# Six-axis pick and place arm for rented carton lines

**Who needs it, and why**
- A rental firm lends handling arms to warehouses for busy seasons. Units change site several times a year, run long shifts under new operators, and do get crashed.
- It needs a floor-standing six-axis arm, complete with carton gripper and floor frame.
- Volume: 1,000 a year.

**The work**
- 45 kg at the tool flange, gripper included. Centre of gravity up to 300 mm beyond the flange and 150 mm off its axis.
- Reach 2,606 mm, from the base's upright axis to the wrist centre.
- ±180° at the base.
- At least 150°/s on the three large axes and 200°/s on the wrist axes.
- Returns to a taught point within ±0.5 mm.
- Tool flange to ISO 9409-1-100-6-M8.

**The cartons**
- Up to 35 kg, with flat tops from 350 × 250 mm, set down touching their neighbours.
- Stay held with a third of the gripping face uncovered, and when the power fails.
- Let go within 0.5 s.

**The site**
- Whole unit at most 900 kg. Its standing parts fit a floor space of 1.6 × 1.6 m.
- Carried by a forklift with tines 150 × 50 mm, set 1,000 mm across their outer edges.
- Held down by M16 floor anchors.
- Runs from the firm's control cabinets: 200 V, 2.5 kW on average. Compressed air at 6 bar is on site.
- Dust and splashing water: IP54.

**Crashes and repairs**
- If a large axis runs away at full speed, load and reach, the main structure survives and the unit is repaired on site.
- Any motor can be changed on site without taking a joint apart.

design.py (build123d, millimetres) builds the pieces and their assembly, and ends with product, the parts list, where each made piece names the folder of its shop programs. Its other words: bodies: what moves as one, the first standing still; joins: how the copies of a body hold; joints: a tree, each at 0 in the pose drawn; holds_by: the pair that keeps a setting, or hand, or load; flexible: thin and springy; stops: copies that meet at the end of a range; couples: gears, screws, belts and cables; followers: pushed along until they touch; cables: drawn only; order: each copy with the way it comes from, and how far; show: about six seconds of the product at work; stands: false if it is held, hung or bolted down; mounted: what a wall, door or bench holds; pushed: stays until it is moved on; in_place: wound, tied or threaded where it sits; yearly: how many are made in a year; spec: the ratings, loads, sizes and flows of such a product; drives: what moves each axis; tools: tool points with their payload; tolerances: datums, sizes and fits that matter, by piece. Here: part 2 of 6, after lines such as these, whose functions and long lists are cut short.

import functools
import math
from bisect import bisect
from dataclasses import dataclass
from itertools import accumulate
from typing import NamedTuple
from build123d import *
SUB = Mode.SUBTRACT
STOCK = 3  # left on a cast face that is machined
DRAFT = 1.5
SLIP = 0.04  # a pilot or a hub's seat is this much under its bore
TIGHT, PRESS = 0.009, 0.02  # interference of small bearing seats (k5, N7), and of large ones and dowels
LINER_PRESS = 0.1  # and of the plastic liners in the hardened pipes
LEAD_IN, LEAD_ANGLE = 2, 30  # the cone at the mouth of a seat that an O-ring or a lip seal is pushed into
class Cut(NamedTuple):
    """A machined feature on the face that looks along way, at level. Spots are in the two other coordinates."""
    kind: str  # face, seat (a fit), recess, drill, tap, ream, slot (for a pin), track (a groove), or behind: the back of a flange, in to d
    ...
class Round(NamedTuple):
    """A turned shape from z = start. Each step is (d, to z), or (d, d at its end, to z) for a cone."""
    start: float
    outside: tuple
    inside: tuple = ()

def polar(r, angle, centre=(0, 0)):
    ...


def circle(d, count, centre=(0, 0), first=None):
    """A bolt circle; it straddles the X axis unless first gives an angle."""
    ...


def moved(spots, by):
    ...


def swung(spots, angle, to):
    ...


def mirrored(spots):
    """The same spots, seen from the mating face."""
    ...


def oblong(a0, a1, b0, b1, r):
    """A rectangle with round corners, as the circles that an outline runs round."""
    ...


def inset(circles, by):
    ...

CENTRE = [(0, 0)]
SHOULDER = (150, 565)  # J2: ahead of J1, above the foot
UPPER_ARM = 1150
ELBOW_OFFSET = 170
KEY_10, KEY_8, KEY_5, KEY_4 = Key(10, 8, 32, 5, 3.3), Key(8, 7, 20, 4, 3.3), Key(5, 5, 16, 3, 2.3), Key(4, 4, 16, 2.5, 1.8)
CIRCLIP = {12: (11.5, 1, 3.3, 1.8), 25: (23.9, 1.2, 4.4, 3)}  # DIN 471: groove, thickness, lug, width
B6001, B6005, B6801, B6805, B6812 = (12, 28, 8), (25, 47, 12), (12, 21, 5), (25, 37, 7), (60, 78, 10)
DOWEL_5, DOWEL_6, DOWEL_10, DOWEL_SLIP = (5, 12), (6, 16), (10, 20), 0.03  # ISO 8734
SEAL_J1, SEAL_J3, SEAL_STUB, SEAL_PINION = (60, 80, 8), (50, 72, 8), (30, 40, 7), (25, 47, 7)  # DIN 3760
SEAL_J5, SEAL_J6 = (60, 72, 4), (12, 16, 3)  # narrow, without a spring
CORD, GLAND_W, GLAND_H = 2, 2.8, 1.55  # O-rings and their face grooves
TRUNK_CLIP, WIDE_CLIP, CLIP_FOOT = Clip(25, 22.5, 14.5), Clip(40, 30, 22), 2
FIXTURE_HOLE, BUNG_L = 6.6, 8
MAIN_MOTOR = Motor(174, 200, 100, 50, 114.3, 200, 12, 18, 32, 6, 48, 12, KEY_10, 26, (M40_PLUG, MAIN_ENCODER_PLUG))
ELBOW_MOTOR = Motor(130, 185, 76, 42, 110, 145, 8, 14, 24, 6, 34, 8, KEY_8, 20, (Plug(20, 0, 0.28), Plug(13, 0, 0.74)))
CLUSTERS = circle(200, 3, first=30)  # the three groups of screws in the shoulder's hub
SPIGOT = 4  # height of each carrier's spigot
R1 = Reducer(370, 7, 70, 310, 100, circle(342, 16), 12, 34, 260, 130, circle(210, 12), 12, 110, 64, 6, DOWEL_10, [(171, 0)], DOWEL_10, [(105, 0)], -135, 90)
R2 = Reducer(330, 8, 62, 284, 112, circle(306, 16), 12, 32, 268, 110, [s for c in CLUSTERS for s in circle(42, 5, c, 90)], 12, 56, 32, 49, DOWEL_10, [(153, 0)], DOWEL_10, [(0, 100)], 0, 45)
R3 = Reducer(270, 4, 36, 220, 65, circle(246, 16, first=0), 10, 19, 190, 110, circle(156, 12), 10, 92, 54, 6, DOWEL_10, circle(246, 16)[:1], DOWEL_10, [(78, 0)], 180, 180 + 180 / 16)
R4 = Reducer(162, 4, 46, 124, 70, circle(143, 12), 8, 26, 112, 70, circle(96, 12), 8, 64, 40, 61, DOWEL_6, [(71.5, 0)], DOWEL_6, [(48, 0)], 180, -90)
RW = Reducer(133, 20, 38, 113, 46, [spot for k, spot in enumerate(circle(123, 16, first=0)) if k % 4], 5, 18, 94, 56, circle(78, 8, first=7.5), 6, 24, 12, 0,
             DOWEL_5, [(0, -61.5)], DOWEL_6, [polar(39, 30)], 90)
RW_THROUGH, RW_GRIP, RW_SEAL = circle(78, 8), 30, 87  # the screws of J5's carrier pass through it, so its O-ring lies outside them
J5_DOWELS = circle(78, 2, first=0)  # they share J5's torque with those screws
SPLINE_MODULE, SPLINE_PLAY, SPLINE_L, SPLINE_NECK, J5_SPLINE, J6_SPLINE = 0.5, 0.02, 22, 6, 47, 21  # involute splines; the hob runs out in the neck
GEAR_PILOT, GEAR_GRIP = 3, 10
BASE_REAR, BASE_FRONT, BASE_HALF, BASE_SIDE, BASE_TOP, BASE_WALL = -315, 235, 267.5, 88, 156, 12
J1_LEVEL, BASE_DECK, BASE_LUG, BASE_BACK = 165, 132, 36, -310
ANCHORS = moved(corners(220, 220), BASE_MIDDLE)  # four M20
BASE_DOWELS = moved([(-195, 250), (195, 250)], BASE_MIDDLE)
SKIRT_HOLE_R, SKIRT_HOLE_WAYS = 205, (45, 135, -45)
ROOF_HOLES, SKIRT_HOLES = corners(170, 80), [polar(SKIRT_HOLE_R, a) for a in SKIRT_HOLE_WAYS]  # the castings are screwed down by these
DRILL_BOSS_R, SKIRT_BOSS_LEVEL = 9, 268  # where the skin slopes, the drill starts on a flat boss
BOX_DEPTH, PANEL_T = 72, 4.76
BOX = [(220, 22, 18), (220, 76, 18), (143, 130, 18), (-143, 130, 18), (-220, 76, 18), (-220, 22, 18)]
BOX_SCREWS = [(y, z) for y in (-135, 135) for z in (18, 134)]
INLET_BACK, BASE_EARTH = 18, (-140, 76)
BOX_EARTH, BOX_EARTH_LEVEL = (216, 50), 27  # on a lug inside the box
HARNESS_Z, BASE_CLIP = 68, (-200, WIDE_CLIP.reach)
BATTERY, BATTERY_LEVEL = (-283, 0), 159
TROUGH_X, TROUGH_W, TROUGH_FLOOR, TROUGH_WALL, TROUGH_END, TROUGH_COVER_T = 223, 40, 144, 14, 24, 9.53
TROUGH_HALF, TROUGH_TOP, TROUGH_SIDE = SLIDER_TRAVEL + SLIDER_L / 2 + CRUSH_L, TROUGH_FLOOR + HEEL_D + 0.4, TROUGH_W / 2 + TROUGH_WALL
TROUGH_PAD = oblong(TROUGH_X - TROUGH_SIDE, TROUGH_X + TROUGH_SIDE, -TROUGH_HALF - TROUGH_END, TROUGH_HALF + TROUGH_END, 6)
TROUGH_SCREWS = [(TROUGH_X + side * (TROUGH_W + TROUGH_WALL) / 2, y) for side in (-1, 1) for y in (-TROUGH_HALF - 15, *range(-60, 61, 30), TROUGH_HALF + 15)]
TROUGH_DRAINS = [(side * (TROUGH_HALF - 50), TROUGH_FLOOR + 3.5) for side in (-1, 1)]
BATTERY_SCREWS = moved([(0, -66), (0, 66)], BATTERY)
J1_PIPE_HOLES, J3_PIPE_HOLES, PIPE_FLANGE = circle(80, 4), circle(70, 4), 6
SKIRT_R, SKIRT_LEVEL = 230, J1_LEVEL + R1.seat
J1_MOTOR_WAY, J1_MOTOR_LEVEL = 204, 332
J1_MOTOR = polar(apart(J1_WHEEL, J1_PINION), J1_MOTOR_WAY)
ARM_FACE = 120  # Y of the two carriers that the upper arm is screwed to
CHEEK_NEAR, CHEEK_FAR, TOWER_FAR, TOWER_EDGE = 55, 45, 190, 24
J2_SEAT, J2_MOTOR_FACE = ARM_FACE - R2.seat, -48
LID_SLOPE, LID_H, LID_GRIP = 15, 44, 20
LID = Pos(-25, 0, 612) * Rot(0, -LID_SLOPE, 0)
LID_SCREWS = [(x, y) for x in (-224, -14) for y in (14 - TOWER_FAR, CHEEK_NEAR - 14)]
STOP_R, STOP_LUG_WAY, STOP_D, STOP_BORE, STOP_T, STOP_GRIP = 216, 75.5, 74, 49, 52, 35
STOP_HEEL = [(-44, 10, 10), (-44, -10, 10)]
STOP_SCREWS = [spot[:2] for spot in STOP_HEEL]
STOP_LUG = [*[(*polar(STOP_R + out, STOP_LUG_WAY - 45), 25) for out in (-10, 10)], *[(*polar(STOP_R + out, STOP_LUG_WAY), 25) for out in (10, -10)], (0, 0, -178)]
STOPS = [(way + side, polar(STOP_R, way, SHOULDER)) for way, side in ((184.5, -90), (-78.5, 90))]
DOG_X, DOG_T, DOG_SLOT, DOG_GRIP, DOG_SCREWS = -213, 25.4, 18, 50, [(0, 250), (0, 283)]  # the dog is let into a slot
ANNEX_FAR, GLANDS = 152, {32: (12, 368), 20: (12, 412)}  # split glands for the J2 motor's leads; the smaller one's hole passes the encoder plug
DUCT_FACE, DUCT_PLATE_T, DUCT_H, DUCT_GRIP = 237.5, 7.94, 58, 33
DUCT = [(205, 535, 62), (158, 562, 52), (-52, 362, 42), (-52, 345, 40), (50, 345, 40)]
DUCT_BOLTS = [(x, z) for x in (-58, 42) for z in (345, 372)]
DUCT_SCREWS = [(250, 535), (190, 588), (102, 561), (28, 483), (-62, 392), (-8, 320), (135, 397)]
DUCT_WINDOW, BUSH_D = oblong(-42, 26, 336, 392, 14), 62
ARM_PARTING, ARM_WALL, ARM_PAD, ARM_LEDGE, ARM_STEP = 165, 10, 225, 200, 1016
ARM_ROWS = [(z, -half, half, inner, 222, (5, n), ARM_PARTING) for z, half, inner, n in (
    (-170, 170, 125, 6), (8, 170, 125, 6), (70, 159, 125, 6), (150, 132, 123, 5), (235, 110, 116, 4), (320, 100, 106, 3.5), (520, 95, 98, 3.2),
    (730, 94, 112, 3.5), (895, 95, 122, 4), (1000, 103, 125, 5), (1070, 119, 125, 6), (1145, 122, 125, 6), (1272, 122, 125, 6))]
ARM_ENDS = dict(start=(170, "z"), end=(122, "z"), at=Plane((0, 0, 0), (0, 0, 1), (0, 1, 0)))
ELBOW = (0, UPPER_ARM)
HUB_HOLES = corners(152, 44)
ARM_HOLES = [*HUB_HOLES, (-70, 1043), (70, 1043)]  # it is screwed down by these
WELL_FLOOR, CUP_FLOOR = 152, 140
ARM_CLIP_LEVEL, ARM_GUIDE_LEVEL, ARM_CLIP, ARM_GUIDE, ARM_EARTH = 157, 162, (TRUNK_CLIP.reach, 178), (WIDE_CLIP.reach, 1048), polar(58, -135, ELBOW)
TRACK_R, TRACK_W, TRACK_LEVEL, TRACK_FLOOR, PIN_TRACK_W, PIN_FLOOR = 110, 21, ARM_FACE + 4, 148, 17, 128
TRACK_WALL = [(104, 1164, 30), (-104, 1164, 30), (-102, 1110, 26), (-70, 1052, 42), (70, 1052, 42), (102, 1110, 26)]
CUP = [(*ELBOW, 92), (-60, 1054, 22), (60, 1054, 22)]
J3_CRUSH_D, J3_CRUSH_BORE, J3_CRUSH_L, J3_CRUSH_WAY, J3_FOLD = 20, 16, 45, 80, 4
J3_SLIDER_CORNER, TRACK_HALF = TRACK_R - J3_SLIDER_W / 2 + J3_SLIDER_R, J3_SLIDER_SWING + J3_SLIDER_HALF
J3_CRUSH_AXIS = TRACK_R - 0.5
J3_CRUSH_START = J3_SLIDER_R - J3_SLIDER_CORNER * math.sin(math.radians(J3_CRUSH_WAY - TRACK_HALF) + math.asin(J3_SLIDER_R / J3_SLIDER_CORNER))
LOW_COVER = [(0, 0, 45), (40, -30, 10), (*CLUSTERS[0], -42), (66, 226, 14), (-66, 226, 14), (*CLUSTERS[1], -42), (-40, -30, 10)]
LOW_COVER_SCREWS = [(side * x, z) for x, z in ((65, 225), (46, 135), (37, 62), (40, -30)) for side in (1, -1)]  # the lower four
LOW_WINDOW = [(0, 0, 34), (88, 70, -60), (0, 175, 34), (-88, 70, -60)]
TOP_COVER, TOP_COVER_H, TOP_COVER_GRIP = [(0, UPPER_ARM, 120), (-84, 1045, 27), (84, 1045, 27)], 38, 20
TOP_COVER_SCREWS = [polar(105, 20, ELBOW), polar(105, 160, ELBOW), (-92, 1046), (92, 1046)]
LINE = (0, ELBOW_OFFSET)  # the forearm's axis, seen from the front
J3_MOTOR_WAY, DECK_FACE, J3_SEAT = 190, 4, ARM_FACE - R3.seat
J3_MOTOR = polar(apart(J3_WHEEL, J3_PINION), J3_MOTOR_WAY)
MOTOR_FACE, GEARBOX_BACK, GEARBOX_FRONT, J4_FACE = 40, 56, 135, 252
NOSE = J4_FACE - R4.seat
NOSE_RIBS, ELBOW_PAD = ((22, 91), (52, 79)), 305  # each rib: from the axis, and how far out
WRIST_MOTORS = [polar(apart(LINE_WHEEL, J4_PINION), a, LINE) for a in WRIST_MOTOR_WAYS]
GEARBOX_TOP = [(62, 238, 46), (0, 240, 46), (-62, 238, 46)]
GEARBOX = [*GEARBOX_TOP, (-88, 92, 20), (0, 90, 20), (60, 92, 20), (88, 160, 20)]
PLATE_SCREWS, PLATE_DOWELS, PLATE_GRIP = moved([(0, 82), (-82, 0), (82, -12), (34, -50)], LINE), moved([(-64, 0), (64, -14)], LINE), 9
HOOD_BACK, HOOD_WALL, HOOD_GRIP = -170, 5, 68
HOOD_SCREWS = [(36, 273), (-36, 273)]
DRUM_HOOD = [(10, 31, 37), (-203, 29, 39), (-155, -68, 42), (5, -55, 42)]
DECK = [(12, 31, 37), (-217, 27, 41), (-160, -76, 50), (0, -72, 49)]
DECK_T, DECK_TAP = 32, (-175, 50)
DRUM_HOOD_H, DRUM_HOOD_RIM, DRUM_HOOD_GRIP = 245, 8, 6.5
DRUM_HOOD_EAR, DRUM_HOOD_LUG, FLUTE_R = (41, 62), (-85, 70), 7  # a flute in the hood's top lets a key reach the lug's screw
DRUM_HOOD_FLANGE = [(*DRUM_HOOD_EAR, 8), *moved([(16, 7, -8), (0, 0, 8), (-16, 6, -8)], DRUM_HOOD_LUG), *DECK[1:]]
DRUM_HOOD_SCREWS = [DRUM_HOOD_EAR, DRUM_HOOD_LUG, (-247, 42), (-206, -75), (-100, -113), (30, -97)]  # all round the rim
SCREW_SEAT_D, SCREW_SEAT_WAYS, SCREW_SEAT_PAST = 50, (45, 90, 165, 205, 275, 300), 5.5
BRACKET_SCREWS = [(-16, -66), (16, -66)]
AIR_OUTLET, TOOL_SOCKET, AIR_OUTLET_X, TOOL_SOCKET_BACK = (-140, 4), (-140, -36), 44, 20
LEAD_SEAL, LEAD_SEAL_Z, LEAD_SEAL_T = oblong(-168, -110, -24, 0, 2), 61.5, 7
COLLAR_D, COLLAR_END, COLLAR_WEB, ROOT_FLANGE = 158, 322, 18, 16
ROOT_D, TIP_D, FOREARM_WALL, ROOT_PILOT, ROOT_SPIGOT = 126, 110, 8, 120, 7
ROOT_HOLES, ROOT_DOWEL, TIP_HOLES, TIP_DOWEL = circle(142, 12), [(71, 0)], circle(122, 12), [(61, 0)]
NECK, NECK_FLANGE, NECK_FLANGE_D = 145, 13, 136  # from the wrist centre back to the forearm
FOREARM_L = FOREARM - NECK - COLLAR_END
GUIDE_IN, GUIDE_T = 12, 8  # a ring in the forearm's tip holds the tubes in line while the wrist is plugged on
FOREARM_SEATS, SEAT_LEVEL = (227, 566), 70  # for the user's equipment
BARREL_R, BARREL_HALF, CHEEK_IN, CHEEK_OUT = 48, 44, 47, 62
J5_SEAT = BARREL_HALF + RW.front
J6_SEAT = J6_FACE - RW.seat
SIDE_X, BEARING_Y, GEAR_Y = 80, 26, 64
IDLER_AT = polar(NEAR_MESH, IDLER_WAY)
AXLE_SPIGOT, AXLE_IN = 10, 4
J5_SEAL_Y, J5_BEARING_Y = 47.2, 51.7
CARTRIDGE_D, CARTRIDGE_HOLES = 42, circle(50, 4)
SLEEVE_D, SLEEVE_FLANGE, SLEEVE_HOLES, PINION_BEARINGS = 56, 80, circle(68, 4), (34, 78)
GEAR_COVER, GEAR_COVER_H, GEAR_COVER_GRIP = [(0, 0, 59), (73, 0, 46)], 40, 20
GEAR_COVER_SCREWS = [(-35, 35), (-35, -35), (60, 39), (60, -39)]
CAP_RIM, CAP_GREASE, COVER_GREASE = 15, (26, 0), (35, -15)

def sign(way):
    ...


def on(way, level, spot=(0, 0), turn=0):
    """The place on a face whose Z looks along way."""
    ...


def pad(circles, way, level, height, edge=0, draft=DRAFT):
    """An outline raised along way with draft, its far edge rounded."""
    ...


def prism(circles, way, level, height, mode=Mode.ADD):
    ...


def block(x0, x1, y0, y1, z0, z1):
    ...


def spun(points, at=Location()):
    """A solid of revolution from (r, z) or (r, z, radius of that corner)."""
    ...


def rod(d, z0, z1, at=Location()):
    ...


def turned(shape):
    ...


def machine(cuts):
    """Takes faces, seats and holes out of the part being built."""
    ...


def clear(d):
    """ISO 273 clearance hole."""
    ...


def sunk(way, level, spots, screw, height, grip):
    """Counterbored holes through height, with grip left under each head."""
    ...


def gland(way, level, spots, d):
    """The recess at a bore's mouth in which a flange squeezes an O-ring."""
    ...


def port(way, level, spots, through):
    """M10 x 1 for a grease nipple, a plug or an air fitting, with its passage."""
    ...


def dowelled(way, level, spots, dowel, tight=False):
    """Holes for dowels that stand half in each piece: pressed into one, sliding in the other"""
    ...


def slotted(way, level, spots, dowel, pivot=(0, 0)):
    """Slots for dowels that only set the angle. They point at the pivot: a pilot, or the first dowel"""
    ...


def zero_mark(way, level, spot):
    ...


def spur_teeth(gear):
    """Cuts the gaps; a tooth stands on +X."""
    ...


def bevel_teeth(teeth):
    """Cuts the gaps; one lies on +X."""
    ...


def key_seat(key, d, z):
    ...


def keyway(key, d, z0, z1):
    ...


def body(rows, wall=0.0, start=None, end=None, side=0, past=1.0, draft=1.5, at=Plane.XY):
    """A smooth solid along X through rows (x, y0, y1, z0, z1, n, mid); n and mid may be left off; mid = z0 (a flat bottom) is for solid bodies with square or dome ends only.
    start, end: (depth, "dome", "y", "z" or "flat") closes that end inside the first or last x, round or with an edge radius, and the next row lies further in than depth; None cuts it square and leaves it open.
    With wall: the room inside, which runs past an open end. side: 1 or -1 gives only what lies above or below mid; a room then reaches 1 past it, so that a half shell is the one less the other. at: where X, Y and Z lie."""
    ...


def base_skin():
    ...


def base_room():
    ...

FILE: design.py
BASE_CUTS = [
    Cut("face", "-Z", 0, oblong(BASE_REAR - 30, BASE_FRONT + 30, -BASE_HALF - 30, BASE_HALF + 30, 30), over=STOCK),
    Cut("face", "-Z", BASE_DECK, [(0, 0, 120)]),
    gland("-Z", BASE_DECK, CENTRE, SEAL_J1[0]),
    Cut("tap", "-Z", BASE_DECK, J1_PIPE_HOLES, 6, 12),
    Cut("drill", "-Z", 0, ANCHORS, clear(20), BASE_LUG + STOCK),
    dowelled("-Z", 0, BASE_DOWELS[:1], DOWEL_10),
    slotted("-Z", 0, BASE_DOWELS[1:], DOWEL_10, BASE_DOWELS[0]),
    Cut("face", "+Z", J1_LEVEL, [(0, 0, 150)]),
    Cut("face", "+Z", BATTERY_LEVEL, moved(oblong(-44, 44, -88, 88, 12), BATTERY)),
    Cut("seat", "+Z", J1_LEVEL, CENTRE, R1.spigot, SPIGOT + 1),
    Cut("seat", "+Z", J1_LEVEL - SPIGOT - 1, CENTRE, SEAL_J1[0], 29),
    Cut("drill", "+Z", J1_LEVEL, R1.carrier_holes, clear(12), J1_LEVEL - BASE_DECK),
    slotted("+Z", J1_LEVEL, R1.carrier_dowels, DOWEL_10),
    Cut("recess", "+Z", BASE_LUG + STOCK, ANCHORS, 36, STOCK),
    Cut("tap", "+Z", BATTERY_LEVEL, BATTERY_SCREWS, 6, 18),
    Cut("drill", "+Z", BATTERY_LEVEL, [BATTERY], 10, 16),
    Cut("face", "+Z", TROUGH_TOP, inset(TROUGH_PAD, -10)),
    *[Cut("face", "+Z", TROUGH_FLOOR, swung(pocket, way, (TROUGH_X, 0)), over=TROUGH_TOP - TROUGH_FLOOR) for way in (-90, 90)  # the cross slots square the trough's ends
      for pocket in (oblong(-12, TROUGH_HALF - 1, -TROUGH_W / 2, TROUGH_W / 2, 10), oblong(TROUGH_HALF - 21, TROUGH_HALF, -TROUGH_W / 2 - 5, TROUGH_W / 2 + 5, 10))],
    Cut("tap", "+Z", TROUGH_TOP, TROUGH_SCREWS, 8, 17),
    Cut("face", "-X", BASE_BACK, oblong(-BASE_HALF - 30, BASE_HALF + 30, -30, BASE_TOP + 30, 30)),
    Cut("tap", "-X", BASE_BACK, [*BOX_SCREWS, BASE_EARTH], 6, 17)]
BASE_JIG = [Cut("drill", "+Z", BASE_TOP, ROOF_HOLES, FIXTURE_HOLE, BASE_WALL + 2, 1), Cut("tap", "-Z", HARNESS_Z + WIDE_CLIP.rise, [BASE_CLIP], 6, 8, 1), zero_mark("+Z", BASE_TOP, polar(R1.rim / 2 + 6, -R1.zero)),
            Cut("drill", "+X", TROUGH_X + TROUGH_SIDE, TROUGH_DRAINS, 6, TROUGH_WALL + 1, 2)]


def make_base():
    with BuildPart() as part:
        add(base_skin())
        add(base_room(), mode=SUB)
        machine(BASE_JIG + BASE_CUTS)
    return part.part


def connector_box_skin():
    return pad(BOX, "+Z", -STOCK, BOX_DEPTH + 2 * STOCK)


def connector_box_room():
    with BuildPart() as part:
        add(pad(inset(BOX, 6), "+Z", -STOCK - 1, BOX_DEPTH + 2 * STOCK + 2))
        add([rod(20, -10, BOX_DEPTH + 10, Pos(*spot)) for spot in BOX_SCREWS], mode=SUB)
        add(pad(moved([(0, 0, 12), (20, 0, 12)], BOX_EARTH), "+Z", -10, 10 + BOX_EARTH_LEVEL + STOCK), mode=SUB)
    return part.part


CONNECTOR_BOX_CUTS = [Cut("face", "-Z", 0, inset(BOX, -30)), Cut("face", "+Z", BOX_DEPTH, inset(BOX, -30)), Cut("drill", "+Z", BOX_DEPTH, BOX_SCREWS, 7, BOX_DEPTH),
                      Cut("recess", "+Z", BOX_EARTH_LEVEL + STOCK, [BOX_EARTH], 16, STOCK), Cut("tap", "+Z", BOX_EARTH_LEVEL, [BOX_EARTH], 6, 14)]  # the earth terminal's seat stays bare


def make_connector_box():
    with BuildPart() as part:
        add(connector_box_skin())
        add(connector_box_room(), mode=SUB)
        machine(CONNECTOR_BOX_CUTS)
    return part.part


TOWER_BACK = [(-228, 680, 32), (-208, 368, 52)]
PINION_ROOM = 96  # a wall round it parts the J1 grease from the hollow of the skirt
EYE_BOSS, J1_GREASE, J2_GREASE = (-125, 115), [(85, -115), (85, 115)], [polar(130, a, SHOULDER) for a in (0, 90)]
TOWER_TAP = (-118, 524)  # for the user's equipment
SKIRT_VENT = Rot(0, 0, 106) * Pos(220, 0, 274) * Rot(0, 57, 0)


def both(circles, near, far, edge=0, draft=DRAFT):
    """An outline raised to both sides of the parting at Y = 0."""
    return pad(circles, "+Y", 0, near, edge, draft).fuse(pad(circles, "-Y", 0, far, edge, draft))


@functools.cache
def turret_skin():
    with BuildPart() as part:
        add(both([*TOWER_BACK, (-176, 292, 32), (172, 292, 32), (*SHOULDER, 170)], CHEEK_NEAR, CHEEK_FAR - 2, TOWER_EDGE))
        add(pad([*TOWER_BACK, (-182, 314, 32), (-53, 314, 32), (-53, 680, 32)], "-Y", 0, TOWER_FAR, TOWER_EDGE))
        add(block(-300, 400, -220, 100, STOCK, 200).moved(LID), mode=SUB)
        add(pad(oblong(-90, 56, 286, 450, 24), "-Y", 0, ANNEX_FAR + 2, 16))
        add(pad([(*SHOULDER, 174)], "+Y", 0, J2_SEAT + STOCK, 6))
        add(pad([(*SHOULDER, 174)], "-Y", 0, CHEEK_FAR, 26))
        add(pad([(*SHOULDER, 118)], "-Y", 0, STOCK - J2_MOTOR_FACE))
        add(spun([(0, SKIRT_LEVEL - STOCK), (SKIRT_R, SKIRT_LEVEL - STOCK), (SKIRT_R - 2, 262, 20), (196, 312, 40), (0, 326)]))
        add(pad(oblong(-84, 68, 296, 404, 30), "+Y", 0, DUCT_FACE + STOCK))  # cable tunnel
        add([pad(swung([(0, 0, 30), *inset(STOP_HEEL, -2)], *stop), "+Y", 0, J2_SEAT + STOCK) for stop in STOPS])
        add([pad(swung(oblong(-100, -49, -30, 30, 12), *stop), "+Y", 0, J2_SEAT + STOP_T, 6) for stop in STOPS])  # ledges
        add(both(oblong(DOG_X - DOG_SLOT - 1, -180, SKIRT_LEVEL - STOCK + 1, 330, 4), 42, 42))
        add(spun([(0, 305), (34, 305), (22, 327), (0, 327.5)], Pos(*EYE_BOSS)))
    return part.part


@functools.cache
def turret_room():
    floor, back = J1_MOTOR_LEVEL - 4, [(-231, 660, 18), (-230, 372, 18)]
    tower = [*back, (-221, floor + 8, 8), (-41, floor + 8, 8), (-51, 660, 18)]
    neck = [(-50, floor + 8, 8), (172, floor + 8, 8), (172, 386, 8), (*SHOULDER, -170), (45, 416, 8), (-50, 416, 8)]
    with BuildPart() as part:
        add(both(tower, CHEEK_NEAR - 11, TOWER_FAR - 13, 4, 1))
        add(block(-300, 100, -220, 100, STOCK + 8, 200).moved(LID), mode=SUB)
        add([spun([(0, -60), (11, -28), (11, 20), (0, 20)], LID * Pos(*spot)) for spot in LID_SCREWS], mode=SUB)
        add(pad(oblong(-150, 0, 420, 580, 30), "-Y", CHEEK_NEAR, 17, draft=30), mode=SUB)  # behind the rear J2 stop
        add(both(neck, CHEEK_NEAR - 16, CHEEK_FAR - 18, 4, 1))
        add(pad(oblong(-50, 44, floor + 1, 436, 12), "-Y", 0, ANNEX_FAR - 10, 4, 1))
        add(pad(moved(oblong(-81, 81, -81, 81, 13), J1_MOTOR), "+Z", floor - 4, STOCK + 8), mode=SUB)
        add(spun([(0, SKIRT_LEVEL - 10), (R1.pilot / 2 - STOCK, SKIRT_LEVEL - 10), (R1.pilot / 2 - STOCK, 300, 12), (0, 300)]))  # gear room
        add(spun([(186, SKIRT_LEVEL - 10), (218, SKIRT_LEVEL - 10), (217, 260, 10), (196, 294, 4), (186, 294, 4)]) - block(-240, -170, -41, 41, 200, 320) - rod(PINION_ROOM + 24, 250, 345, Pos(*J1_MOTOR)))
        add([pad([(*polar(r, a), DRILL_BOSS_R) for r in (180, SKIRT_HOLE_R + 10)], "-Z", 300, 300 - SKIRT_BOSS_LEVEL, draft=2) for a in SKIRT_HOLE_WAYS], mode=SUB)
        add(rod(SEAL_J1[0] + 12, 290, 345))
        add(rod(PINION_ROOM, 262, 345, Pos(*J1_MOTOR)))
        prism(DUCT_WINDOW, "+Y", 10, DUCT_FACE)
        add(spun([(0, J2_SEAT + 10), (R2.pilot / 2 - STOCK, J2_SEAT + 10), (R2.pilot / 2 - STOCK, -18, 6), (53, -18), (53, J2_MOTOR_FACE - 10), (0, J2_MOTOR_FACE - 10)], on("+Y", 0, SHOULDER)))
    return part.part


TURRET_CUTS = [
    Cut("face", "-Z", SKIRT_LEVEL, [(0, 0, SKIRT_R + 30)]),
    Cut("seat", "-Z", SKIRT_LEVEL, CENTRE, R1.pilot, R1.length - R1.seat + 2, lead=LEAD_IN),
    Cut("tap", "-Z", SKIRT_LEVEL, R1.case_holes, 12, 19),
    slotted("-Z", SKIRT_LEVEL, R1.case_dowels, DOWEL_10),
    Cut("seat", "-Z", 300, CENTRE, SEAL_J1[1], 10, lead=LEAD_IN),
    Cut("face", "+Z", J1_MOTOR_LEVEL, moved(oblong(-82, 82, -82, 82, 13), J1_MOTOR)),
    Cut("seat", "+Z", J1_MOTOR_LEVEL, [J1_MOTOR], MAIN_MOTOR.pilot, 7),
    Cut("tap", "+Z", J1_MOTOR_LEVEL, circle(MAIN_MOTOR.circle, 4, J1_MOTOR), 12, 20),
    Cut("face", "+Y", J2_SEAT, [(*SHOULDER, 174)]),
    *[Cut("face", "+Y", J2_SEAT, swung([(0, 0, STOP_D / 2 + 2), *STOP_HEEL], *stop), over=STOP_T + 1) for stop in STOPS],
    Cut("face", "+Y", DUCT_FACE, oblong(-110, 94, 264, 430, 30)),
    Cut("seat", "+Y", J2_SEAT, [SHOULDER], R2.pilot, R2.length - R2.seat + 2, lead=LEAD_IN),
    Cut("tap", "+Y", J2_SEAT, moved(R2.case_holes, SHOULDER), 12, 22),
    slotted("+Y", J2_SEAT, moved(R2.case_dowels, SHOULDER), DOWEL_10, SHOULDER),
    Cut("tap", "+Y", J2_SEAT, [spot for stop in STOPS for spot in swung(STOP_SCREWS, *stop)], 8, 12),
    Cut("tap", "+Y", DUCT_FACE, DUCT_BOLTS, 8, 16),
    Cut("face", "-Y", J2_MOTOR_FACE, [(*SHOULDER, 119)]),
    Cut("seat", "-Y", J2_MOTOR_FACE, [SHOULDER], MAIN_MOTOR.pilot, 7),
    Cut("tap", "-Y", J2_MOTOR_FACE, circle(MAIN_MOTOR.circle, 4, SHOULDER), 12, 20),
    *[Cut("recess", "-Y", -ANNEX_FAR - 2, [spot], 1.5 * d, 2) for d, spot in GLANDS.items()],
    *[Cut("tap", "-Y", -ANNEX_FAR, [spot], d, 14, pitch=1.5) for d, spot in GLANDS.items()],
    Cut("face", "-X", DOG_X, oblong(-DOG_T / 2 - 0.3, DOG_T / 2 + 0.3, 220, 307, 10), over=DOG_SLOT + 4),
    Cut("tap", "-X", DOG_X, DOG_SCREWS, 12, 23)]
TURRET_LID_CUTS = [Cut("face", "+Z", 0, oblong(-275, 8, -215, 85, 12), frame=LID), Cut("tap", "+Z", 0, LID_SCREWS, 6, 13, frame=LID)]
TURRET_JIG = [Cut("drill", "-Z", SKIRT_BOSS_LEVEL, SKIRT_HOLES, FIXTURE_HOLE, 42, 1), Cut("tap", "+Z", 327, [EYE_BOSS], 12, 18, 1), *port("+Z", 316, J1_GREASE, 22), *port("-Y", -CHEEK_FAR, J2_GREASE, 29),
              Cut("drill", "+Z", 0, CENTRE, 16, 13, 2, frame=SKIRT_VENT), Cut("tap", "+Y", CHEEK_NEAR, [TOWER_TAP], 6, 9, 1)]


def make_turret():
    with BuildPart() as part:
        add(turret_skin())
        add(turret_room(), mode=SUB)
        machine(TURRET_JIG + TURRET_CUTS + TURRET_LID_CUTS)
    return part.part


LID_OUTLINE = oblong(-241, 3, -TOWER_FAR, CHEEK_NEAR, 27)


def turret_hood_skin():
    return pad(LID_OUTLINE, "+Z", -STOCK, LID_H + STOCK, 24)


def cover_room(circles, way, level, height, edge, screws):
    """The inside of a cover, with a boss round each screw"""
    with BuildPart() as part:
        add(pad(inset(circles, HOOD_WALL), way, level - sign(way) * 2 * STOCK, height + 2 * STOCK - HOOD_WALL, edge - HOOD_WALL))
        add([rod(24, -10, height, on(way, level, spot)) for spot in screws], mode=SUB)
    return max(part.solids(), key=lambda s: s.volume)


def turret_hood_room():
    return cover_room(LID_OUTLINE, "+Z", 0, LID_H, 24, LID_SCREWS)


TURRET_HOOD_CUTS = [Cut("face", "-Z", 0, inset(LID_OUTLINE, -30)), *sunk("+Z", LID_H, LID_SCREWS, 6, LID_H, LID_GRIP)]


def make_turret_hood():
    with BuildPart() as part:
        add(turret_hood_skin())
        add(turret_hood_room(), mode=SUB)
        machine(TURRET_HOOD_CUTS)
    return part.part


def cable_duct_skin():
    return pad(DUCT, "+Y", -STOCK, DUCT_H + STOCK, 26, 3)


def cable_duct_room():
    return cover_room(inset(DUCT, 1), "+Y", 0, DUCT_H, 26, DUCT_SCREWS)


CABLE_DUCT_CUTS = [Cut("face", "-Y", 0, inset(DUCT, -30)), *sunk("+Y", DUCT_H, DUCT_SCREWS, 6, DUCT_H, DUCT_GRIP)]


def make_cable_duct():
    with BuildPart() as part:
        add(cable_duct_skin())
        add(cable_duct_room(), mode=SUB)
        machine(CABLE_DUCT_CUTS)
    return part.part


@functools.cache
def upper_arm_skin():
    with BuildPart() as part:
        add(body(ARM_ROWS, **ARM_ENDS))
        add(pad(oblong(-200, 200, ARM_STEP - 8, 1400, 20), "-Y", ARM_PAD + 5, ARM_PAD + 5 - ARM_LEDGE - STOCK, draft=10), mode=SUB)
        add(pad([(0, 0, 150)], "-Y", 150, 150 - ARM_FACE + STOCK, draft=8))
        add(pad([(*ELBOW, 100)], "-Y", 150, 150 - ARM_FACE + STOCK, draft=8))
        add([pad([(x, z, DRILL_BOSS_R), (math.copysign(120, x), z, DRILL_BOSS_R)], "-Y", 148, 148 - TRACK_LEVEL, draft=2) for x, z in HUB_HOLES])
        add(both(TRACK_WALL, 6, ARM_PARTING - TRACK_LEVEL).moved(Pos(0, ARM_PARTING, 0)))
        add(pad(inset(LOW_COVER, -2), "+Y", 205, ARM_PAD + STOCK - 205, draft=4))
        add(pad(oblong(-36, 36, 226, 266, 10), "+Y", 210, ARM_PAD + STOCK - 210, draft=5))
        add(both(STOP_LUG, 8, ARM_PARTING - 64, 5, 2).moved(Pos(0, ARM_PARTING, 0)))  # meets the J2 stops
        add([pad([(*spot, 38)], "-Y", 230, 230 - WELL_FLOOR - STOCK, draft=2) for spot in CLUSTERS], mode=SUB)
    return part.part


ARM_CLIP_SEATS = ((ARM_CLIP, ARM_CLIP_LEVEL), (ARM_GUIDE, ARM_GUIDE_LEVEL))


@functools.cache
def upper_arm_room():
    with BuildPart() as part:
        add(body(ARM_ROWS, ARM_WALL, **ARM_ENDS))
        add(block(-200, 200, 100, 250, ARM_STEP - 22, 1400), mode=SUB)
        add(pad([(0, 0, 185)], "+Y", 110, 36, draft=30), mode=SUB)
        add(pad([(*polar(STOP_R, STOP_LUG_WAY), 80)], "+Y", 105, 36, draft=30), mode=SUB)
        add([rod(94, 100, 240, on("+Y", 0, spot)) for spot in CLUSTERS], mode=SUB)
        prism(oblong(-72, 72, TRACK_FLOOR + 9, 192, 14), "+Z", ARM_STEP - 40, 90)
        add(pad(CUP, "-Y", ARM_LEDGE + 10, ARM_LEDGE + 2 - TRACK_FLOOR, 2, 1))
        add(pad([(*ELBOW, 91.5)], "-Y", ARM_LEDGE + 10, ARM_LEDGE + 10 - CUP_FLOOR - STOCK, 2, 1))
        prism(LOW_WINDOW, "+Y", 180, ARM_PAD + 10 - 180)
        add([pad([(*spot, 12)], "+Y", 125, level - 125, draft=4) for spot, level in ARM_CLIP_SEATS], mode=SUB)
    return part.part


def pin_track():
    with BuildSketch() as sketch:
        with Locations(ELBOW):
            Circle(TRACK_R + PIN_TRACK_W / 2)
            Circle(TRACK_R - PIN_TRACK_W / 2, mode=SUB)
    return sketch.face()


def slider_track():
    with BuildSketch() as sketch:
        SlotArc(Edge.make_three_point_arc(*[polar(TRACK_R, side * TRACK_HALF - 90, ELBOW) for side in (-1, 0, 1)]), TRACK_W)
    return sketch.face()


def crush_pocket(side, near, far):
    """It reaches so much past each end of a J3 stop's tube."""
    ends = sorted(side * (J3_CRUSH_START + along) for along in (-near, J3_CRUSH_L + far))
    half = J3_CRUSH_D / 2 + J3_FOLD
    return swung(oblong(J3_CRUSH_AXIS - half, J3_CRUSH_AXIS + half, *ends, J3_FOLD), side * J3_CRUSH_WAY - 90, ELBOW)


UPPER_ARM_CUTS = [
    Cut("face", "-Y", ARM_FACE, [(0, 0, 152)]),
    Cut("face", "-Y", ARM_FACE, [(*ELBOW, 98)]),
    Cut("track", "-Y", PIN_FLOOR, [pin_track()], over=PIN_FLOOR - ARM_FACE),
    Cut("track", "-Y", TRACK_FLOOR, [slider_track()], over=TRACK_FLOOR - ARM_FACE),
    *[Cut("face", "-Y", floor, crush_pocket(side, *past), over=floor - ARM_FACE) for side in (-1, 1) for floor, past in ((TRACK_FLOOR, (J3_FOLD, 0)), (TRACK_FLOOR + J3_FOLD, (-J3_FOLD, -J3_FOLD)))],
    Cut("seat", "-Y", ARM_FACE, CENTRE, R2.spigot, SPIGOT + 1),
    Cut("seat", "-Y", ARM_FACE, [ELBOW], R3.spigot, SPIGOT + 1),
    Cut("seat", "-Y", ARM_FACE + SPIGOT + 1, [ELBOW], SEAL_J3[0], 19),
    Cut("drill", "-Y", ARM_FACE, R2.carrier_holes, clear(12), WELL_FLOOR - ARM_FACE),
    Cut("drill", "-Y", ARM_FACE, moved(R3.carrier_holes, ELBOW), clear(10), CUP_FLOOR - ARM_FACE),
    slotted("-Y", ARM_FACE, R2.carrier_dowels, DOWEL_10),
    slotted("-Y", ARM_FACE, moved(R3.carrier_dowels, ELBOW), DOWEL_10, ELBOW),
    Cut("face", "+Y", ARM_PAD, oblong(-92, 92, -58, 278, 12)),
    Cut("face", "+Y", ARM_LEDGE, oblong(-140, 140, ARM_STEP, 1290, 12)),
    Cut("face", "+Y", CUP_FLOOR, [(*ELBOW, 89)]),
    Cut("recess", "+Y", WELL_FLOOR + STOCK, CLUSTERS, 66, STOCK),
    gland("+Y", CUP_FLOOR, [ELBOW], SEAL_J3[0]),
    Cut("tap", "+Y", CUP_FLOOR, [*moved(J3_PIPE_HOLES, ELBOW), ARM_EARTH], 6, 9.6),
    *[Cut("tap", "+Y", level, [spot], 6, 8) for spot, level in ARM_CLIP_SEATS],
    Cut("tap", "+Y", ARM_PAD, LOW_COVER_SCREWS, 6, 22),
    Cut("tap", "+Y", ARM_LEDGE, TOP_COVER_SCREWS, 6, 13)]
UPPER_ARM_JIG = [Cut("drill", "-Y", TRACK_LEVEL, ARM_HOLES, FIXTURE_HOLE, 90)]
UPPER_ARM_MARKS = [zero_mark("+X", 167.5, (138, 0)), zero_mark("-X", -132, (138, UPPER_ARM))]


def make_upper_arm():
    with BuildPart() as part:
        add(upper_arm_skin())
        add(upper_arm_room(), mode=SUB)
        machine(UPPER_ARM_JIG + UPPER_ARM_CUTS + UPPER_ARM_MARKS)
    return part.part


def arm_top_cover_skin():
    return pad(TOP_COVER, "+Y", -STOCK, TOP_COVER_H + STOCK, 20, 3)


def arm_top_cover_room():
    return cover_room(inset(TOP_COVER, 1), "+Y", 0, TOP_COVER_H, 20, TOP_COVER_SCREWS)


ARM_TOP_COVER_CUTS = [Cut("face", "-Y", 0, inset(TOP_COVER, -30)), *sunk("+Y", TOP_COVER_H, TOP_COVER_SCREWS, 6, TOP_COVER_H, TOP_COVER_GRIP)]


def make_arm_top_cover():
    with BuildPart() as part:
        add(arm_top_cover_skin())
        add(arm_top_cover_room(), mode=SUB)
        machine(ARM_TOP_COVER_CUTS)
    return part.part


@functools.cache
def elbow_housing_skin():
    chin = [(186, 72, 18), (160, 130, 18), (80, 130, 18), (80, 40, 18), (156, 48, 18)]
    back = GEARBOX_BACK - STOCK
    with BuildPart() as part:
        add(pad(GEARBOX, "+X", back, GEARBOX_FRONT - back, 12))
        add(spun([(0, 120), (96, 120), (85, 150, 30), (83, NOSE + STOCK), (0, NOSE + STOCK)], on("+X", 0, LINE)))
        add(pad([(0, 0, 137)], "+Y", 0, J3_SEAT + STOCK))
        add(pad(DECK, "+Y", 0, DECK_T, 10))
        add(pad([(*J3_MOTOR, 50)], "+Y", 0, 64, 14))
        add(both(chin, 60, 60, 14))
        add(both(oblong(86, 128, 274, ELBOW_PAD, 8), 60, 60, 4))  # pad for the user's equipment
        add([both(oblong(122, 172, z - 6, z + 6, 5.5), reach, reach, 2, 1) for off, reach in NOSE_RIBS for z in (ELBOW_OFFSET - off, ELBOW_OFFSET + off)])
    return part.part


@functools.cache
def elbow_housing_room():
    with BuildPart() as part:
        add(spun([(0, 45), (50, 45), (50, 130), (R4.pilot / 2 - STOCK, 150), (R4.pilot / 2 - STOCK, NOSE + 10), (0, NOSE + 10)], on("+X", 0, LINE)))
        add([pad([(*spot, 29)], "+X", 45, 78, 4, 1) for spot in WRIST_MOTORS])
        add(pad(inset(GEARBOX, 17), "+X", 78, 44))
        add([rod(18, 70, 130, on("+X", 0, spot)) for spot in HOOD_SCREWS], mode=SUB)
        add(pad([(*R3.case_holes[2], 14)], "-Y", J3_SEAT, 32, 4), mode=SUB)  # this boss keeps a screw of the J3 reducer out of the grease
        add(both([(156, 68, 14), (140, 125, 14), (93, 125, 14), (93, 52, 14)], 14, 46, 4))
        add(block(-120, GEARBOX_BACK - STOCK, -1, 52, 104, 150))  # the motor plate dips into the drum
    return part.part


@functools.cache
def elbow_drum_room():
    with BuildPart() as part:
        add(spun([(0, -8), (29, -8), (29, 24), (91, 24, 4), (91, 56), (R3.pilot / 2 - STOCK, 56), (R3.pilot / 2 - STOCK, J3_SEAT + 10), (0, J3_SEAT + 10)], on("+Y", 0)))
        add(pad([(*J3_MOTOR, 38)], "+Y", -8, 65, 2, 1))
    return part.part


ELBOW_HOUSING_CUTS = [
    Cut("face", "+Y", J3_SEAT, [(0, 0, 138)], over=26),
    Cut("seat", "+Y", J3_SEAT, CENTRE, R3.pilot, R3.length - R3.seat + 1, lead=LEAD_IN),
    Cut("tap", "+Y", J3_SEAT, R3.case_holes, 10, 19),
    slotted("+Y", J3_SEAT, mirrored(R3.case_dowels), DOWEL_10),
    Cut("face", "-Y", DECK_FACE, oblong(-280, 51, -165, 80, 12)),
    Cut("seat", "-Y", DECK_FACE, [J3_MOTOR], ELBOW_MOTOR.pilot, 7),
    Cut("seat", "-Y", DECK_FACE, CENTRE, SEAL_J3[1], 10, lead=LEAD_IN),
    Cut("tap", "-Y", DECK_FACE, circle(ELBOW_MOTOR.circle, 4, J3_MOTOR), 8, 13),
    Cut("tap", "-Y", DECK_FACE, DRUM_HOOD_SCREWS, 6, 14.5),
    Cut("tap", "-Y", DECK_FACE, BRACKET_SCREWS, 6, 13),
    Cut("face", "+X", NOSE, [(*LINE, 110)]),
    Cut("seat", "+X", NOSE, [LINE], R4.pilot, R4.length - R4.seat + 1, lead=LEAD_IN),
    Cut("tap", "+X", NOSE, moved(R4.case_holes, LINE), 8, 17),
    slotted("+X", NOSE, moved(R4.case_dowels, LINE), DOWEL_6, LINE),
    *sunk("+X", GEARBOX_FRONT, HOOD_SCREWS, 6, GEARBOX_FRONT - GEARBOX_BACK, HOOD_GRIP),
    Cut("face", "-X", GEARBOX_BACK, [(150, 345, 26), (-150, 345, 26), (-150, 60, 26), (-26.5, 60, 26), (0, 104, -0.5), (26, 130, 25.5), (52, 137, -0.5), (150, 163.5, 26)], 50),
    Cut("tap", "-X", GEARBOX_BACK, PLATE_SCREWS, 6, 14),
    Cut("ream", "-X", GEARBOX_BACK, PLATE_DOWELS, 6 - PRESS, 12)]
J3_GREASE, J3_OUTLET, J4_GREASE = [(0, 42)], (42, 0), [(95, WRIST_MOTORS[2][1])]
ELBOW_HOUSING_JIG = [*port("-Z", -136, J3_GREASE, 48), *port("+X", 135, [J3_OUTLET], 48), *port("+Y", 108, J4_GREASE, 36), *port("-Y", -108, J4_GREASE, 36),
                     Cut("tap", "+Z", ELBOW_PAD, [(107, 0)], 12, 20, 1), Cut("tap", "+Y", DECK_T, [DECK_TAP], 10, 14, 1)]  # the last two are for the user's equipment


def make_elbow_housing():
    with BuildPart() as part:
        add(elbow_housing_skin())
        add(elbow_housing_room(), mode=SUB)
        add(elbow_drum_room(), mode=SUB)
        machine(ELBOW_HOUSING_CUTS + ELBOW_HOUSING_JIG)
    return part.part


HOOD = [*GEARBOX_TOP, (-62, 40, 46), (62, 40, 46)]


def wrist_motor_hood_skin():
    with BuildPart() as part:
        add(pad(HOOD, "-X", GEARBOX_BACK + STOCK, GEARBOX_BACK + STOCK - HOOD_BACK, 39))
        split(bisect_by=Plane(Pos(GEARBOX_BACK, 0, 71) * Rot(0, 1, 0)))
    return part.part


def wrist_motor_hood_room():
    with BuildPart() as part:
        add(pad(inset(HOOD, HOOD_WALL), "-X", GEARBOX_BACK + 8, GEARBOX_BACK + 8 - HOOD_BACK - HOOD_WALL, 34))
        add([block(-200, 100, 0, 120, 0, 80), block(-200, 100, -120, 120, 0, 66)], mode=SUB)
        add([pad([(y, z, 8.5), (y, z + 10, 8.5)], "-X", GEARBOX_BACK + 10, 38, 4) for y, z in HOOD_SCREWS], mode=SUB)
        prism([(0, 0, 140), (70, 0, 140)], "+Y", -2, 120)  # clears the drum and the J3 reducer
        add([block(-200, 300, -120, 130, -200, 66), block(GEARBOX_BACK + 8, 300, -120, 130, 0, 200)], mode=SUB)
    return part.part


WRIST_MOTOR_HOOD_CUTS = [Cut("face", "+X", GEARBOX_BACK, inset(HOOD, -30)), Cut("tap", "+X", GEARBOX_BACK, HOOD_SCREWS, 6, 14)]


def make_wrist_motor_hood():
    with BuildPart() as part:
        add(wrist_motor_hood_skin())
        add(wrist_motor_hood_room(), mode=SUB)
        machine(WRIST_MOTOR_HOOD_CUTS)
    return part.part


def elbow_motor_hood_skin():
    with BuildPart() as part:
        add(pad(DRUM_HOOD, "-Y", STOCK, DRUM_HOOD_H + STOCK, 28))
        add(pad(DRUM_HOOD_FLANGE, "-Y", STOCK, DRUM_HOOD_RIM + STOCK))
        add(pad([(*DRUM_HOOD_LUG, FLUTE_R)], "-Y", -DRUM_HOOD_RIM, DRUM_HOOD_H, draft=-DRAFT), mode=SUB)
    return part.part

def elbow_motor_hood_room():
    with BuildPart() as part:
        add(pad(inset(DRUM_HOOD, HOOD_WALL), "-Y", 8, DRUM_HOOD_H + 8 - HOOD_WALL, 23))
        add(pad([(*DRUM_HOOD_LUG, FLUTE_R + HOOD_WALL)], "-Y", 10, DRUM_HOOD_H + 10, draft=-DRAFT), mode=SUB)
        for out in (0, 8):
            prism(moved(LEAD_SEAL, (0, out)), "+Z", 50, 24)  # lets the wrist motors' leads through
    return part.part


ELBOW_MOTOR_HOOD_CUTS = [Cut("face", "+Y", 0, inset(DECK, -30)), Cut("drill", "+Y", 0, DRUM_HOOD_SCREWS, clear(6), DRUM_HOOD_RIM)]
ELBOW_MOTOR_HOOD_SEATS = Cut("recess", "-Y", -DRUM_HOOD_RIM, [polar(SCREW_SEAT_D / 2 - SCREW_SEAT_PAST, way, spot) for spot, way in zip(DRUM_HOOD_SCREWS, SCREW_SEAT_WAYS)],
                             SCREW_SEAT_D, DRUM_HOOD_RIM - DRUM_HOOD_GRIP, 0.5)
ELBOW_MOTOR_HOOD_JIG = [*port("+X", AIR_OUTLET_X, [AIR_OUTLET], 8), Cut("tap", "+X", AIR_OUTLET_X, [TOOL_SOCKET], 16, 10, 1, 1.5)]


def make_elbow_motor_hood():
    with BuildPart() as part:
        add(elbow_motor_hood_skin())
        add(elbow_motor_hood_room(), mode=SUB)
        machine([*ELBOW_MOTOR_HOOD_CUTS, ELBOW_MOTOR_HOOD_SEATS, *ELBOW_MOTOR_HOOD_JIG])
    return part.part


def forearm_skin():
    with BuildPart() as part:
        add(spun([(0, -STOCK), (COLLAR_D / 2, -STOCK), (COLLAR_D / 2, ROOT_FLANGE + 2), (ROOT_D / 2, ROOT_FLANGE + 5), (TIP_D / 2, FOREARM_L - NECK_FLANGE - 5),
                  (NECK_FLANGE_D / 2, FOREARM_L - NECK_FLANGE - 2), (NECK_FLANGE_D / 2, FOREARM_L + STOCK), (0, FOREARM_L + STOCK)]))
        add([pad(oblong(-15, 15, z - 24, z + 24, 10), "+Y", 50, SEAT_LEVEL - 50, 2, 8) for z in FOREARM_SEATS])
    return part.part


def forearm_room():
    root, tip = ROOT_D / 2 - FOREARM_WALL, TIP_D / 2 - FOREARM_WALL
    return spun([(0, -20), (root - 4, -20), (root - 4, 20), (root, 60), (tip, FOREARM_L - 80), (37, FOREARM_L - 25), (37, FOREARM_L + 20), (0, FOREARM_L + 20)])


FOREARM_CUTS = [
    Cut("face", "-Z", 0, [(0, 0, 110)]),
    gland("-Z", 0, CENTRE, ROOT_PILOT),
    Cut("seat", "-Z", GLAND_H, CENTRE, ROOT_PILOT, ROOT_SPIGOT),
    Cut("behind", "-Z", 0, CENTRE, ROOT_D + 1, ROOT_FLANGE),
    Cut("drill", "-Z", 0, ROOT_HOLES, clear(8), ROOT_FLANGE),
    dowelled("-Z", 0, ROOT_DOWEL, DOWEL_6),
    Cut("face", "+Z", FOREARM_L, [(0, 0, 90)]),
    gland("+Z", FOREARM_L, CENTRE, SLEEVE_FLANGE),
    Cut("seat", "+Z", FOREARM_L - GLAND_H, CENTRE, SLEEVE_FLANGE, GUIDE_IN + GUIDE_T - GLAND_H),
    Cut("behind", "+Z", FOREARM_L, CENTRE, TIP_D + 1, NECK_FLANGE),
    Cut("drill", "+Z", FOREARM_L, TIP_HOLES, clear(6), NECK_FLANGE),
    dowelled("+Z", FOREARM_L, TIP_DOWEL, DOWEL_6, True)]
FOREARM_JIG = [Cut("tap", "+Y", SEAT_LEVEL, [(0, z + side * 10) for z in FOREARM_SEATS for side in (-1, 1)], 6, 9, 1)]


def make_forearm():
    with BuildPart() as part:
        add(forearm_skin())
        add(forearm_room(), mode=SUB)
        machine(FOREARM_CUTS + FOREARM_JIG)
    return part.part


@functools.cache
def wrist_body_skin():
    neck = [(NECK_FLANGE - NECK - 4, -43, 43, -42, 42, 2), (-110, -42, 42, -36, 36, 2.3), (-70, -42, 42, -35, 35, 3.2), (-10, -42, 42, -36, 36, 4)]
    with BuildPart() as part:
        add(body(neck, at=Plane.XY))
        add(both([(0, 0, BARREL_R + 1)], BARREL_HALF + STOCK, BARREL_HALF + STOCK))
        add(spun([(0, STOCK), (NECK_FLANGE_D / 2, STOCK), (NECK_FLANGE_D / 2, 1 - NECK_FLANGE), (0, -NECK_FLANGE - 10)], on("-X", -NECK)))
    return part.part


def wrist_body_room():
    with BuildPart() as part:
        add(spun([(0, -54), (25, -54), (25, -29), (38, -14), (38, 14), (24, 30), (18, 30), (18, 54), (0, 54)], on("+Y", 0)))
        add(rod(SLEEVE_D - 2 * STOCK + 1, 0, NECK + 10, on("-X", 0)))
    return part.part


WRIST_BODY_CUTS = [
    Cut("face", "-Y", -BARREL_HALF, [(0, 0, 52)]),
    Cut("seat", "-Y", -BARREL_HALF, CENTRE, RW.spigot, 20),
    Cut("tap", "-Y", -BARREL_HALF, RW_THROUGH, 6, 12),
    slotted("-Y", -BARREL_HALF, J5_DOWELS, DOWEL_6),
    Cut("face", "+Y", BARREL_HALF, [(0, 0, 52)]),
    Cut("seat", "+Y", BARREL_HALF, CENTRE, CARTRIDGE_D, 16),
    Cut("tap", "+Y", BARREL_HALF, CARTRIDGE_HOLES, 4, 11.5),
    Cut("face", "-X", -NECK, [(0, 0, 90)]),
    Cut("seat", "-X", -NECK, CENTRE, SLEEVE_D, 121),
    dowelled("-X", -NECK, TIP_DOWEL, DOWEL_6),
    Cut("tap", "-X", -NECK, TIP_HOLES, 6, NECK_FLANGE + 3),
    Cut("tap", "-X", -NECK, SLEEVE_HOLES, 4, 9)]
WRIST_BODY_JIG = [zero_mark("+Z", BARREL_R, (0, BARREL_HALF - 5))]


def make_wrist_body():
    with BuildPart() as part:
        add(wrist_body_skin())
        add(wrist_body_room(), mode=SUB)
        machine(WRIST_BODY_CUTS + WRIST_BODY_JIG)
    return part.part


@functools.cache
def wrist_head_skin():
    with BuildPart() as part:
        add(pad(GEAR_COVER, "+Y", CHEEK_IN, CHEEK_OUT + STOCK - CHEEK_IN))
        add(pad([(0, 0, 72), (102, -22, 16), (102, 22, 16)], "-Y", -CHEEK_IN, J5_SEAT + STOCK - CHEEK_IN))
        add(both([(SIDE_X, 0, 28), (104, -24, 13), (104, 24, 13)], CHEEK_IN + 2, CHEEK_IN + 2))
        add(spun([(0, 66), (22, 66), (70, 100, 6), (70, J6_SEAT + STOCK), (0, J6_SEAT + STOCK)], on("+X", 0)) & block(0, 200, -J5_SEAT - STOCK, CHEEK_OUT + STOCK, -80, 80))
    return part.part


def wrist_head_room():
    return spun([(0, 72), (14, 72), (23, 80), (23, 113), (RW.pilot / 2 - STOCK, 113), (RW.pilot / 2 - STOCK, J6_SEAT + 10), (0, J6_SEAT + 10)], on("+X", 0))


WRIST_HEAD_CUTS = [
    Cut("face", "+X", J6_SEAT, [(0, 0, 100)]),
    Cut("seat", "+X", J6_SEAT, CENTRE, RW.pilot, RW.length - RW.seat + 1, lead=LEAD_IN),
    Cut("tap", "+X", J6_SEAT, RW.case_holes, 5, 13.5),
    slotted("+X", J6_SEAT, RW.case_dowels, DOWEL_5),
    Cut("face", "-Y", -J5_SEAT, [(0, 0, 76), (104, -22, 20), (104, 22, 20)], over=8),
    Cut("seat", "-Y", -J5_SEAT, CENTRE, RW.pilot, J5_SEAT - CHEEK_IN + 2),
    Cut("tap", "-Y", -J5_SEAT, RW.case_holes, 5, 19),
    slotted("-Y", -J5_SEAT, mirrored(RW.case_dowels), DOWEL_5),
    Cut("face", "+Y", CHEEK_OUT, [(0, 0, 64), (95, -20, 30), (95, 20, 30)], over=10),
    Cut("seat", "+Y", CHEEK_OUT, CENTRE, B6812[1] + SLIP / 2, CHEEK_OUT - J5_SEAL_Y - SEAL_J5[2]),  # the outer ring floats: the reducer locates J5
    Cut("seat", "+Y", J5_SEAL_Y + SEAL_J5[2], CENTRE, SEAL_J5[1], SEAL_J5[2] + 1, 1, lead=LEAD_IN / 2),
    Cut("seat", "+Y", CHEEK_OUT, [(SIDE_X, 0)], CARTRIDGE_D, 56),
    Cut("tap", "+Y", CHEEK_OUT, moved(CARTRIDGE_HOLES, (SIDE_X, 0)), 4, 10),
    Cut("tap", "+Y", CHEEK_OUT, GEAR_COVER_SCREWS, 5, 17),
    Cut("seat", "+Y", CHEEK_OUT, [IDLER_AT], AXLE_SPIGOT, AXLE_IN + 0.5),
    Cut("tap", "+Y", CHEEK_OUT - AXLE_IN - 0.5, [IDLER_AT], 6, 13)]
HEAD_OUTLET = Pos(75, 0, 34.7) * Rot(0, -55, 0)  # the far end of the wrist's grease way
WRIST_HEAD_JIG = [cut._replace(frame=HEAD_OUTLET) for cut in port("+Z", 0, CENTRE, 28)] + [zero_mark("+Z", 59.8, (0, CHEEK_IN + 5))]


def make_wrist_head():
    with BuildPart() as part:
        add(wrist_head_skin())
        add(wrist_head_room(), mode=SUB)
        machine(WRIST_HEAD_CUTS + WRIST_HEAD_JIG)
    return part.part


def gear_cover_skin():
    return pad(GEAR_COVER, "+Y", -STOCK, GEAR_COVER_H + STOCK, 18, 3)


def gear_cover_room():
    with BuildPart() as part:
        add(pad(inset(GEAR_COVER, 6), "+Y", -2 * STOCK, GEAR_COVER_H + 2 * STOCK - HOOD_WALL, 13))
        add([rod(15, -10, GEAR_COVER_H, on("+Y", 0, spot)) for spot in GEAR_COVER_SCREWS], mode=SUB)
    return part.part


GEAR_COVER_CUTS = [Cut("face", "-Y", 0, inset(GEAR_COVER, -30)), *sunk("+Y", GEAR_COVER_H, GEAR_COVER_SCREWS, 5, GEAR_COVER_H, GEAR_COVER_GRIP), *port("+Y", GEAR_COVER_H, [COVER_GREASE], 6)]


def make_gear_cover():
    with BuildPart() as part:
        add(gear_cover_skin())
        add(gear_cover_room(), mode=SUB)
        machine(GEAR_COVER_CUTS)
    return part.part


# ---------------------------------------------------------------- turned pieces, shafts and gears

def round_piece(shape, cuts=(), teeth=None, hub_key=None):
    """A turned piece with its holes, its spur teeth, and a keyway through its narrowest bore."""
    with BuildPart() as part:
        turned(shape)
        if teeth:
            spur_teeth(teeth)
        if hub_key:
            keyway(hub_key, min(step[0] for step in shape.inside), shape.start, shape.inside[-1][-1])
        machine(cuts)
    return part.part


def shaft_piece(shape, key_at=None, splines=None, teeth=0):
    """A turned shaft with its key seat (d, z), its splines and its bevel teeth."""
    with BuildPart() as part:
        turned(shape)
        if teeth:
            bevel_teeth(teeth)
        if key_at:
            key_seat(KEY_4, *key_at)
        if splines:
            spur_teeth(splines)
    return part.part


def tip(gear):
    return gear.module * (gear.teeth + 2)


def clip_groove(d, z):
    return CIRCLIP[d][0], z + CIRCLIP[d][1] + 0.1


def splined_end(d, splines):
    """From a shaft of d: a cone that leads its seal on, the neck, and the splines."""
    return (d, tip(splines), splines.z0 - SPLINE_NECK), (round(tip(splines) - 4.6 * SPLINE_MODULE, 1), splines.z0), (tip(splines), splines.z1)


def pipe_shape(d, flange, length):
    return Round(-PIPE_FLANGE, ((flange, 0), (d - SLIP, length - 3), (d - SLIP, d - 2.5, length)), ((d - 8, length),))


J1_PIPE, J1_PIPE_CUTS = pipe_shape(SEAL_J1[0], 96, 184), [Cut("drill", "-Z", -PIPE_FLANGE, J1_PIPE_HOLES, clear(6), PIPE_FLANGE)]
J3_PIPE, J3_PIPE_CUTS = pipe_shape(SEAL_J3[0], 86, 139), [Cut("drill", "-Z", -PIPE_FLANGE, J3_PIPE_HOLES, clear(6), PIPE_FLANGE)]


def make_j1_cable_pipe():
    return round_piece(J1_PIPE, J1_PIPE_CUTS)


def make_j3_cable_pipe():
    return round_piece(J3_PIPE, J3_PIPE_CUTS)


def liner_shape(d):
    """A bell mouth for each end of a cable pipe of d"""
    return Round(-5, ((d - 3, 0), (d - 8 + LINER_PRESS, 15)), ((d - 6, d - 11, -3), (d - 11, d - 14, 3), (d - 14, 15)))


J1_LINER, J3_LINER = liner_shape(SEAL_J1[0]), liner_shape(SEAL_J3[0])


def make_j1_pipe_liner():
    return round_piece(J1_LINER)


def make_j3_pipe_liner():
    return round_piece(J3_LINER)


def gear_screws(gear, spots, screw):
    return sunk("+Z", gear.z1, spots, screw, gear.z1 - GEAR_PILOT, GEAR_GRIP)
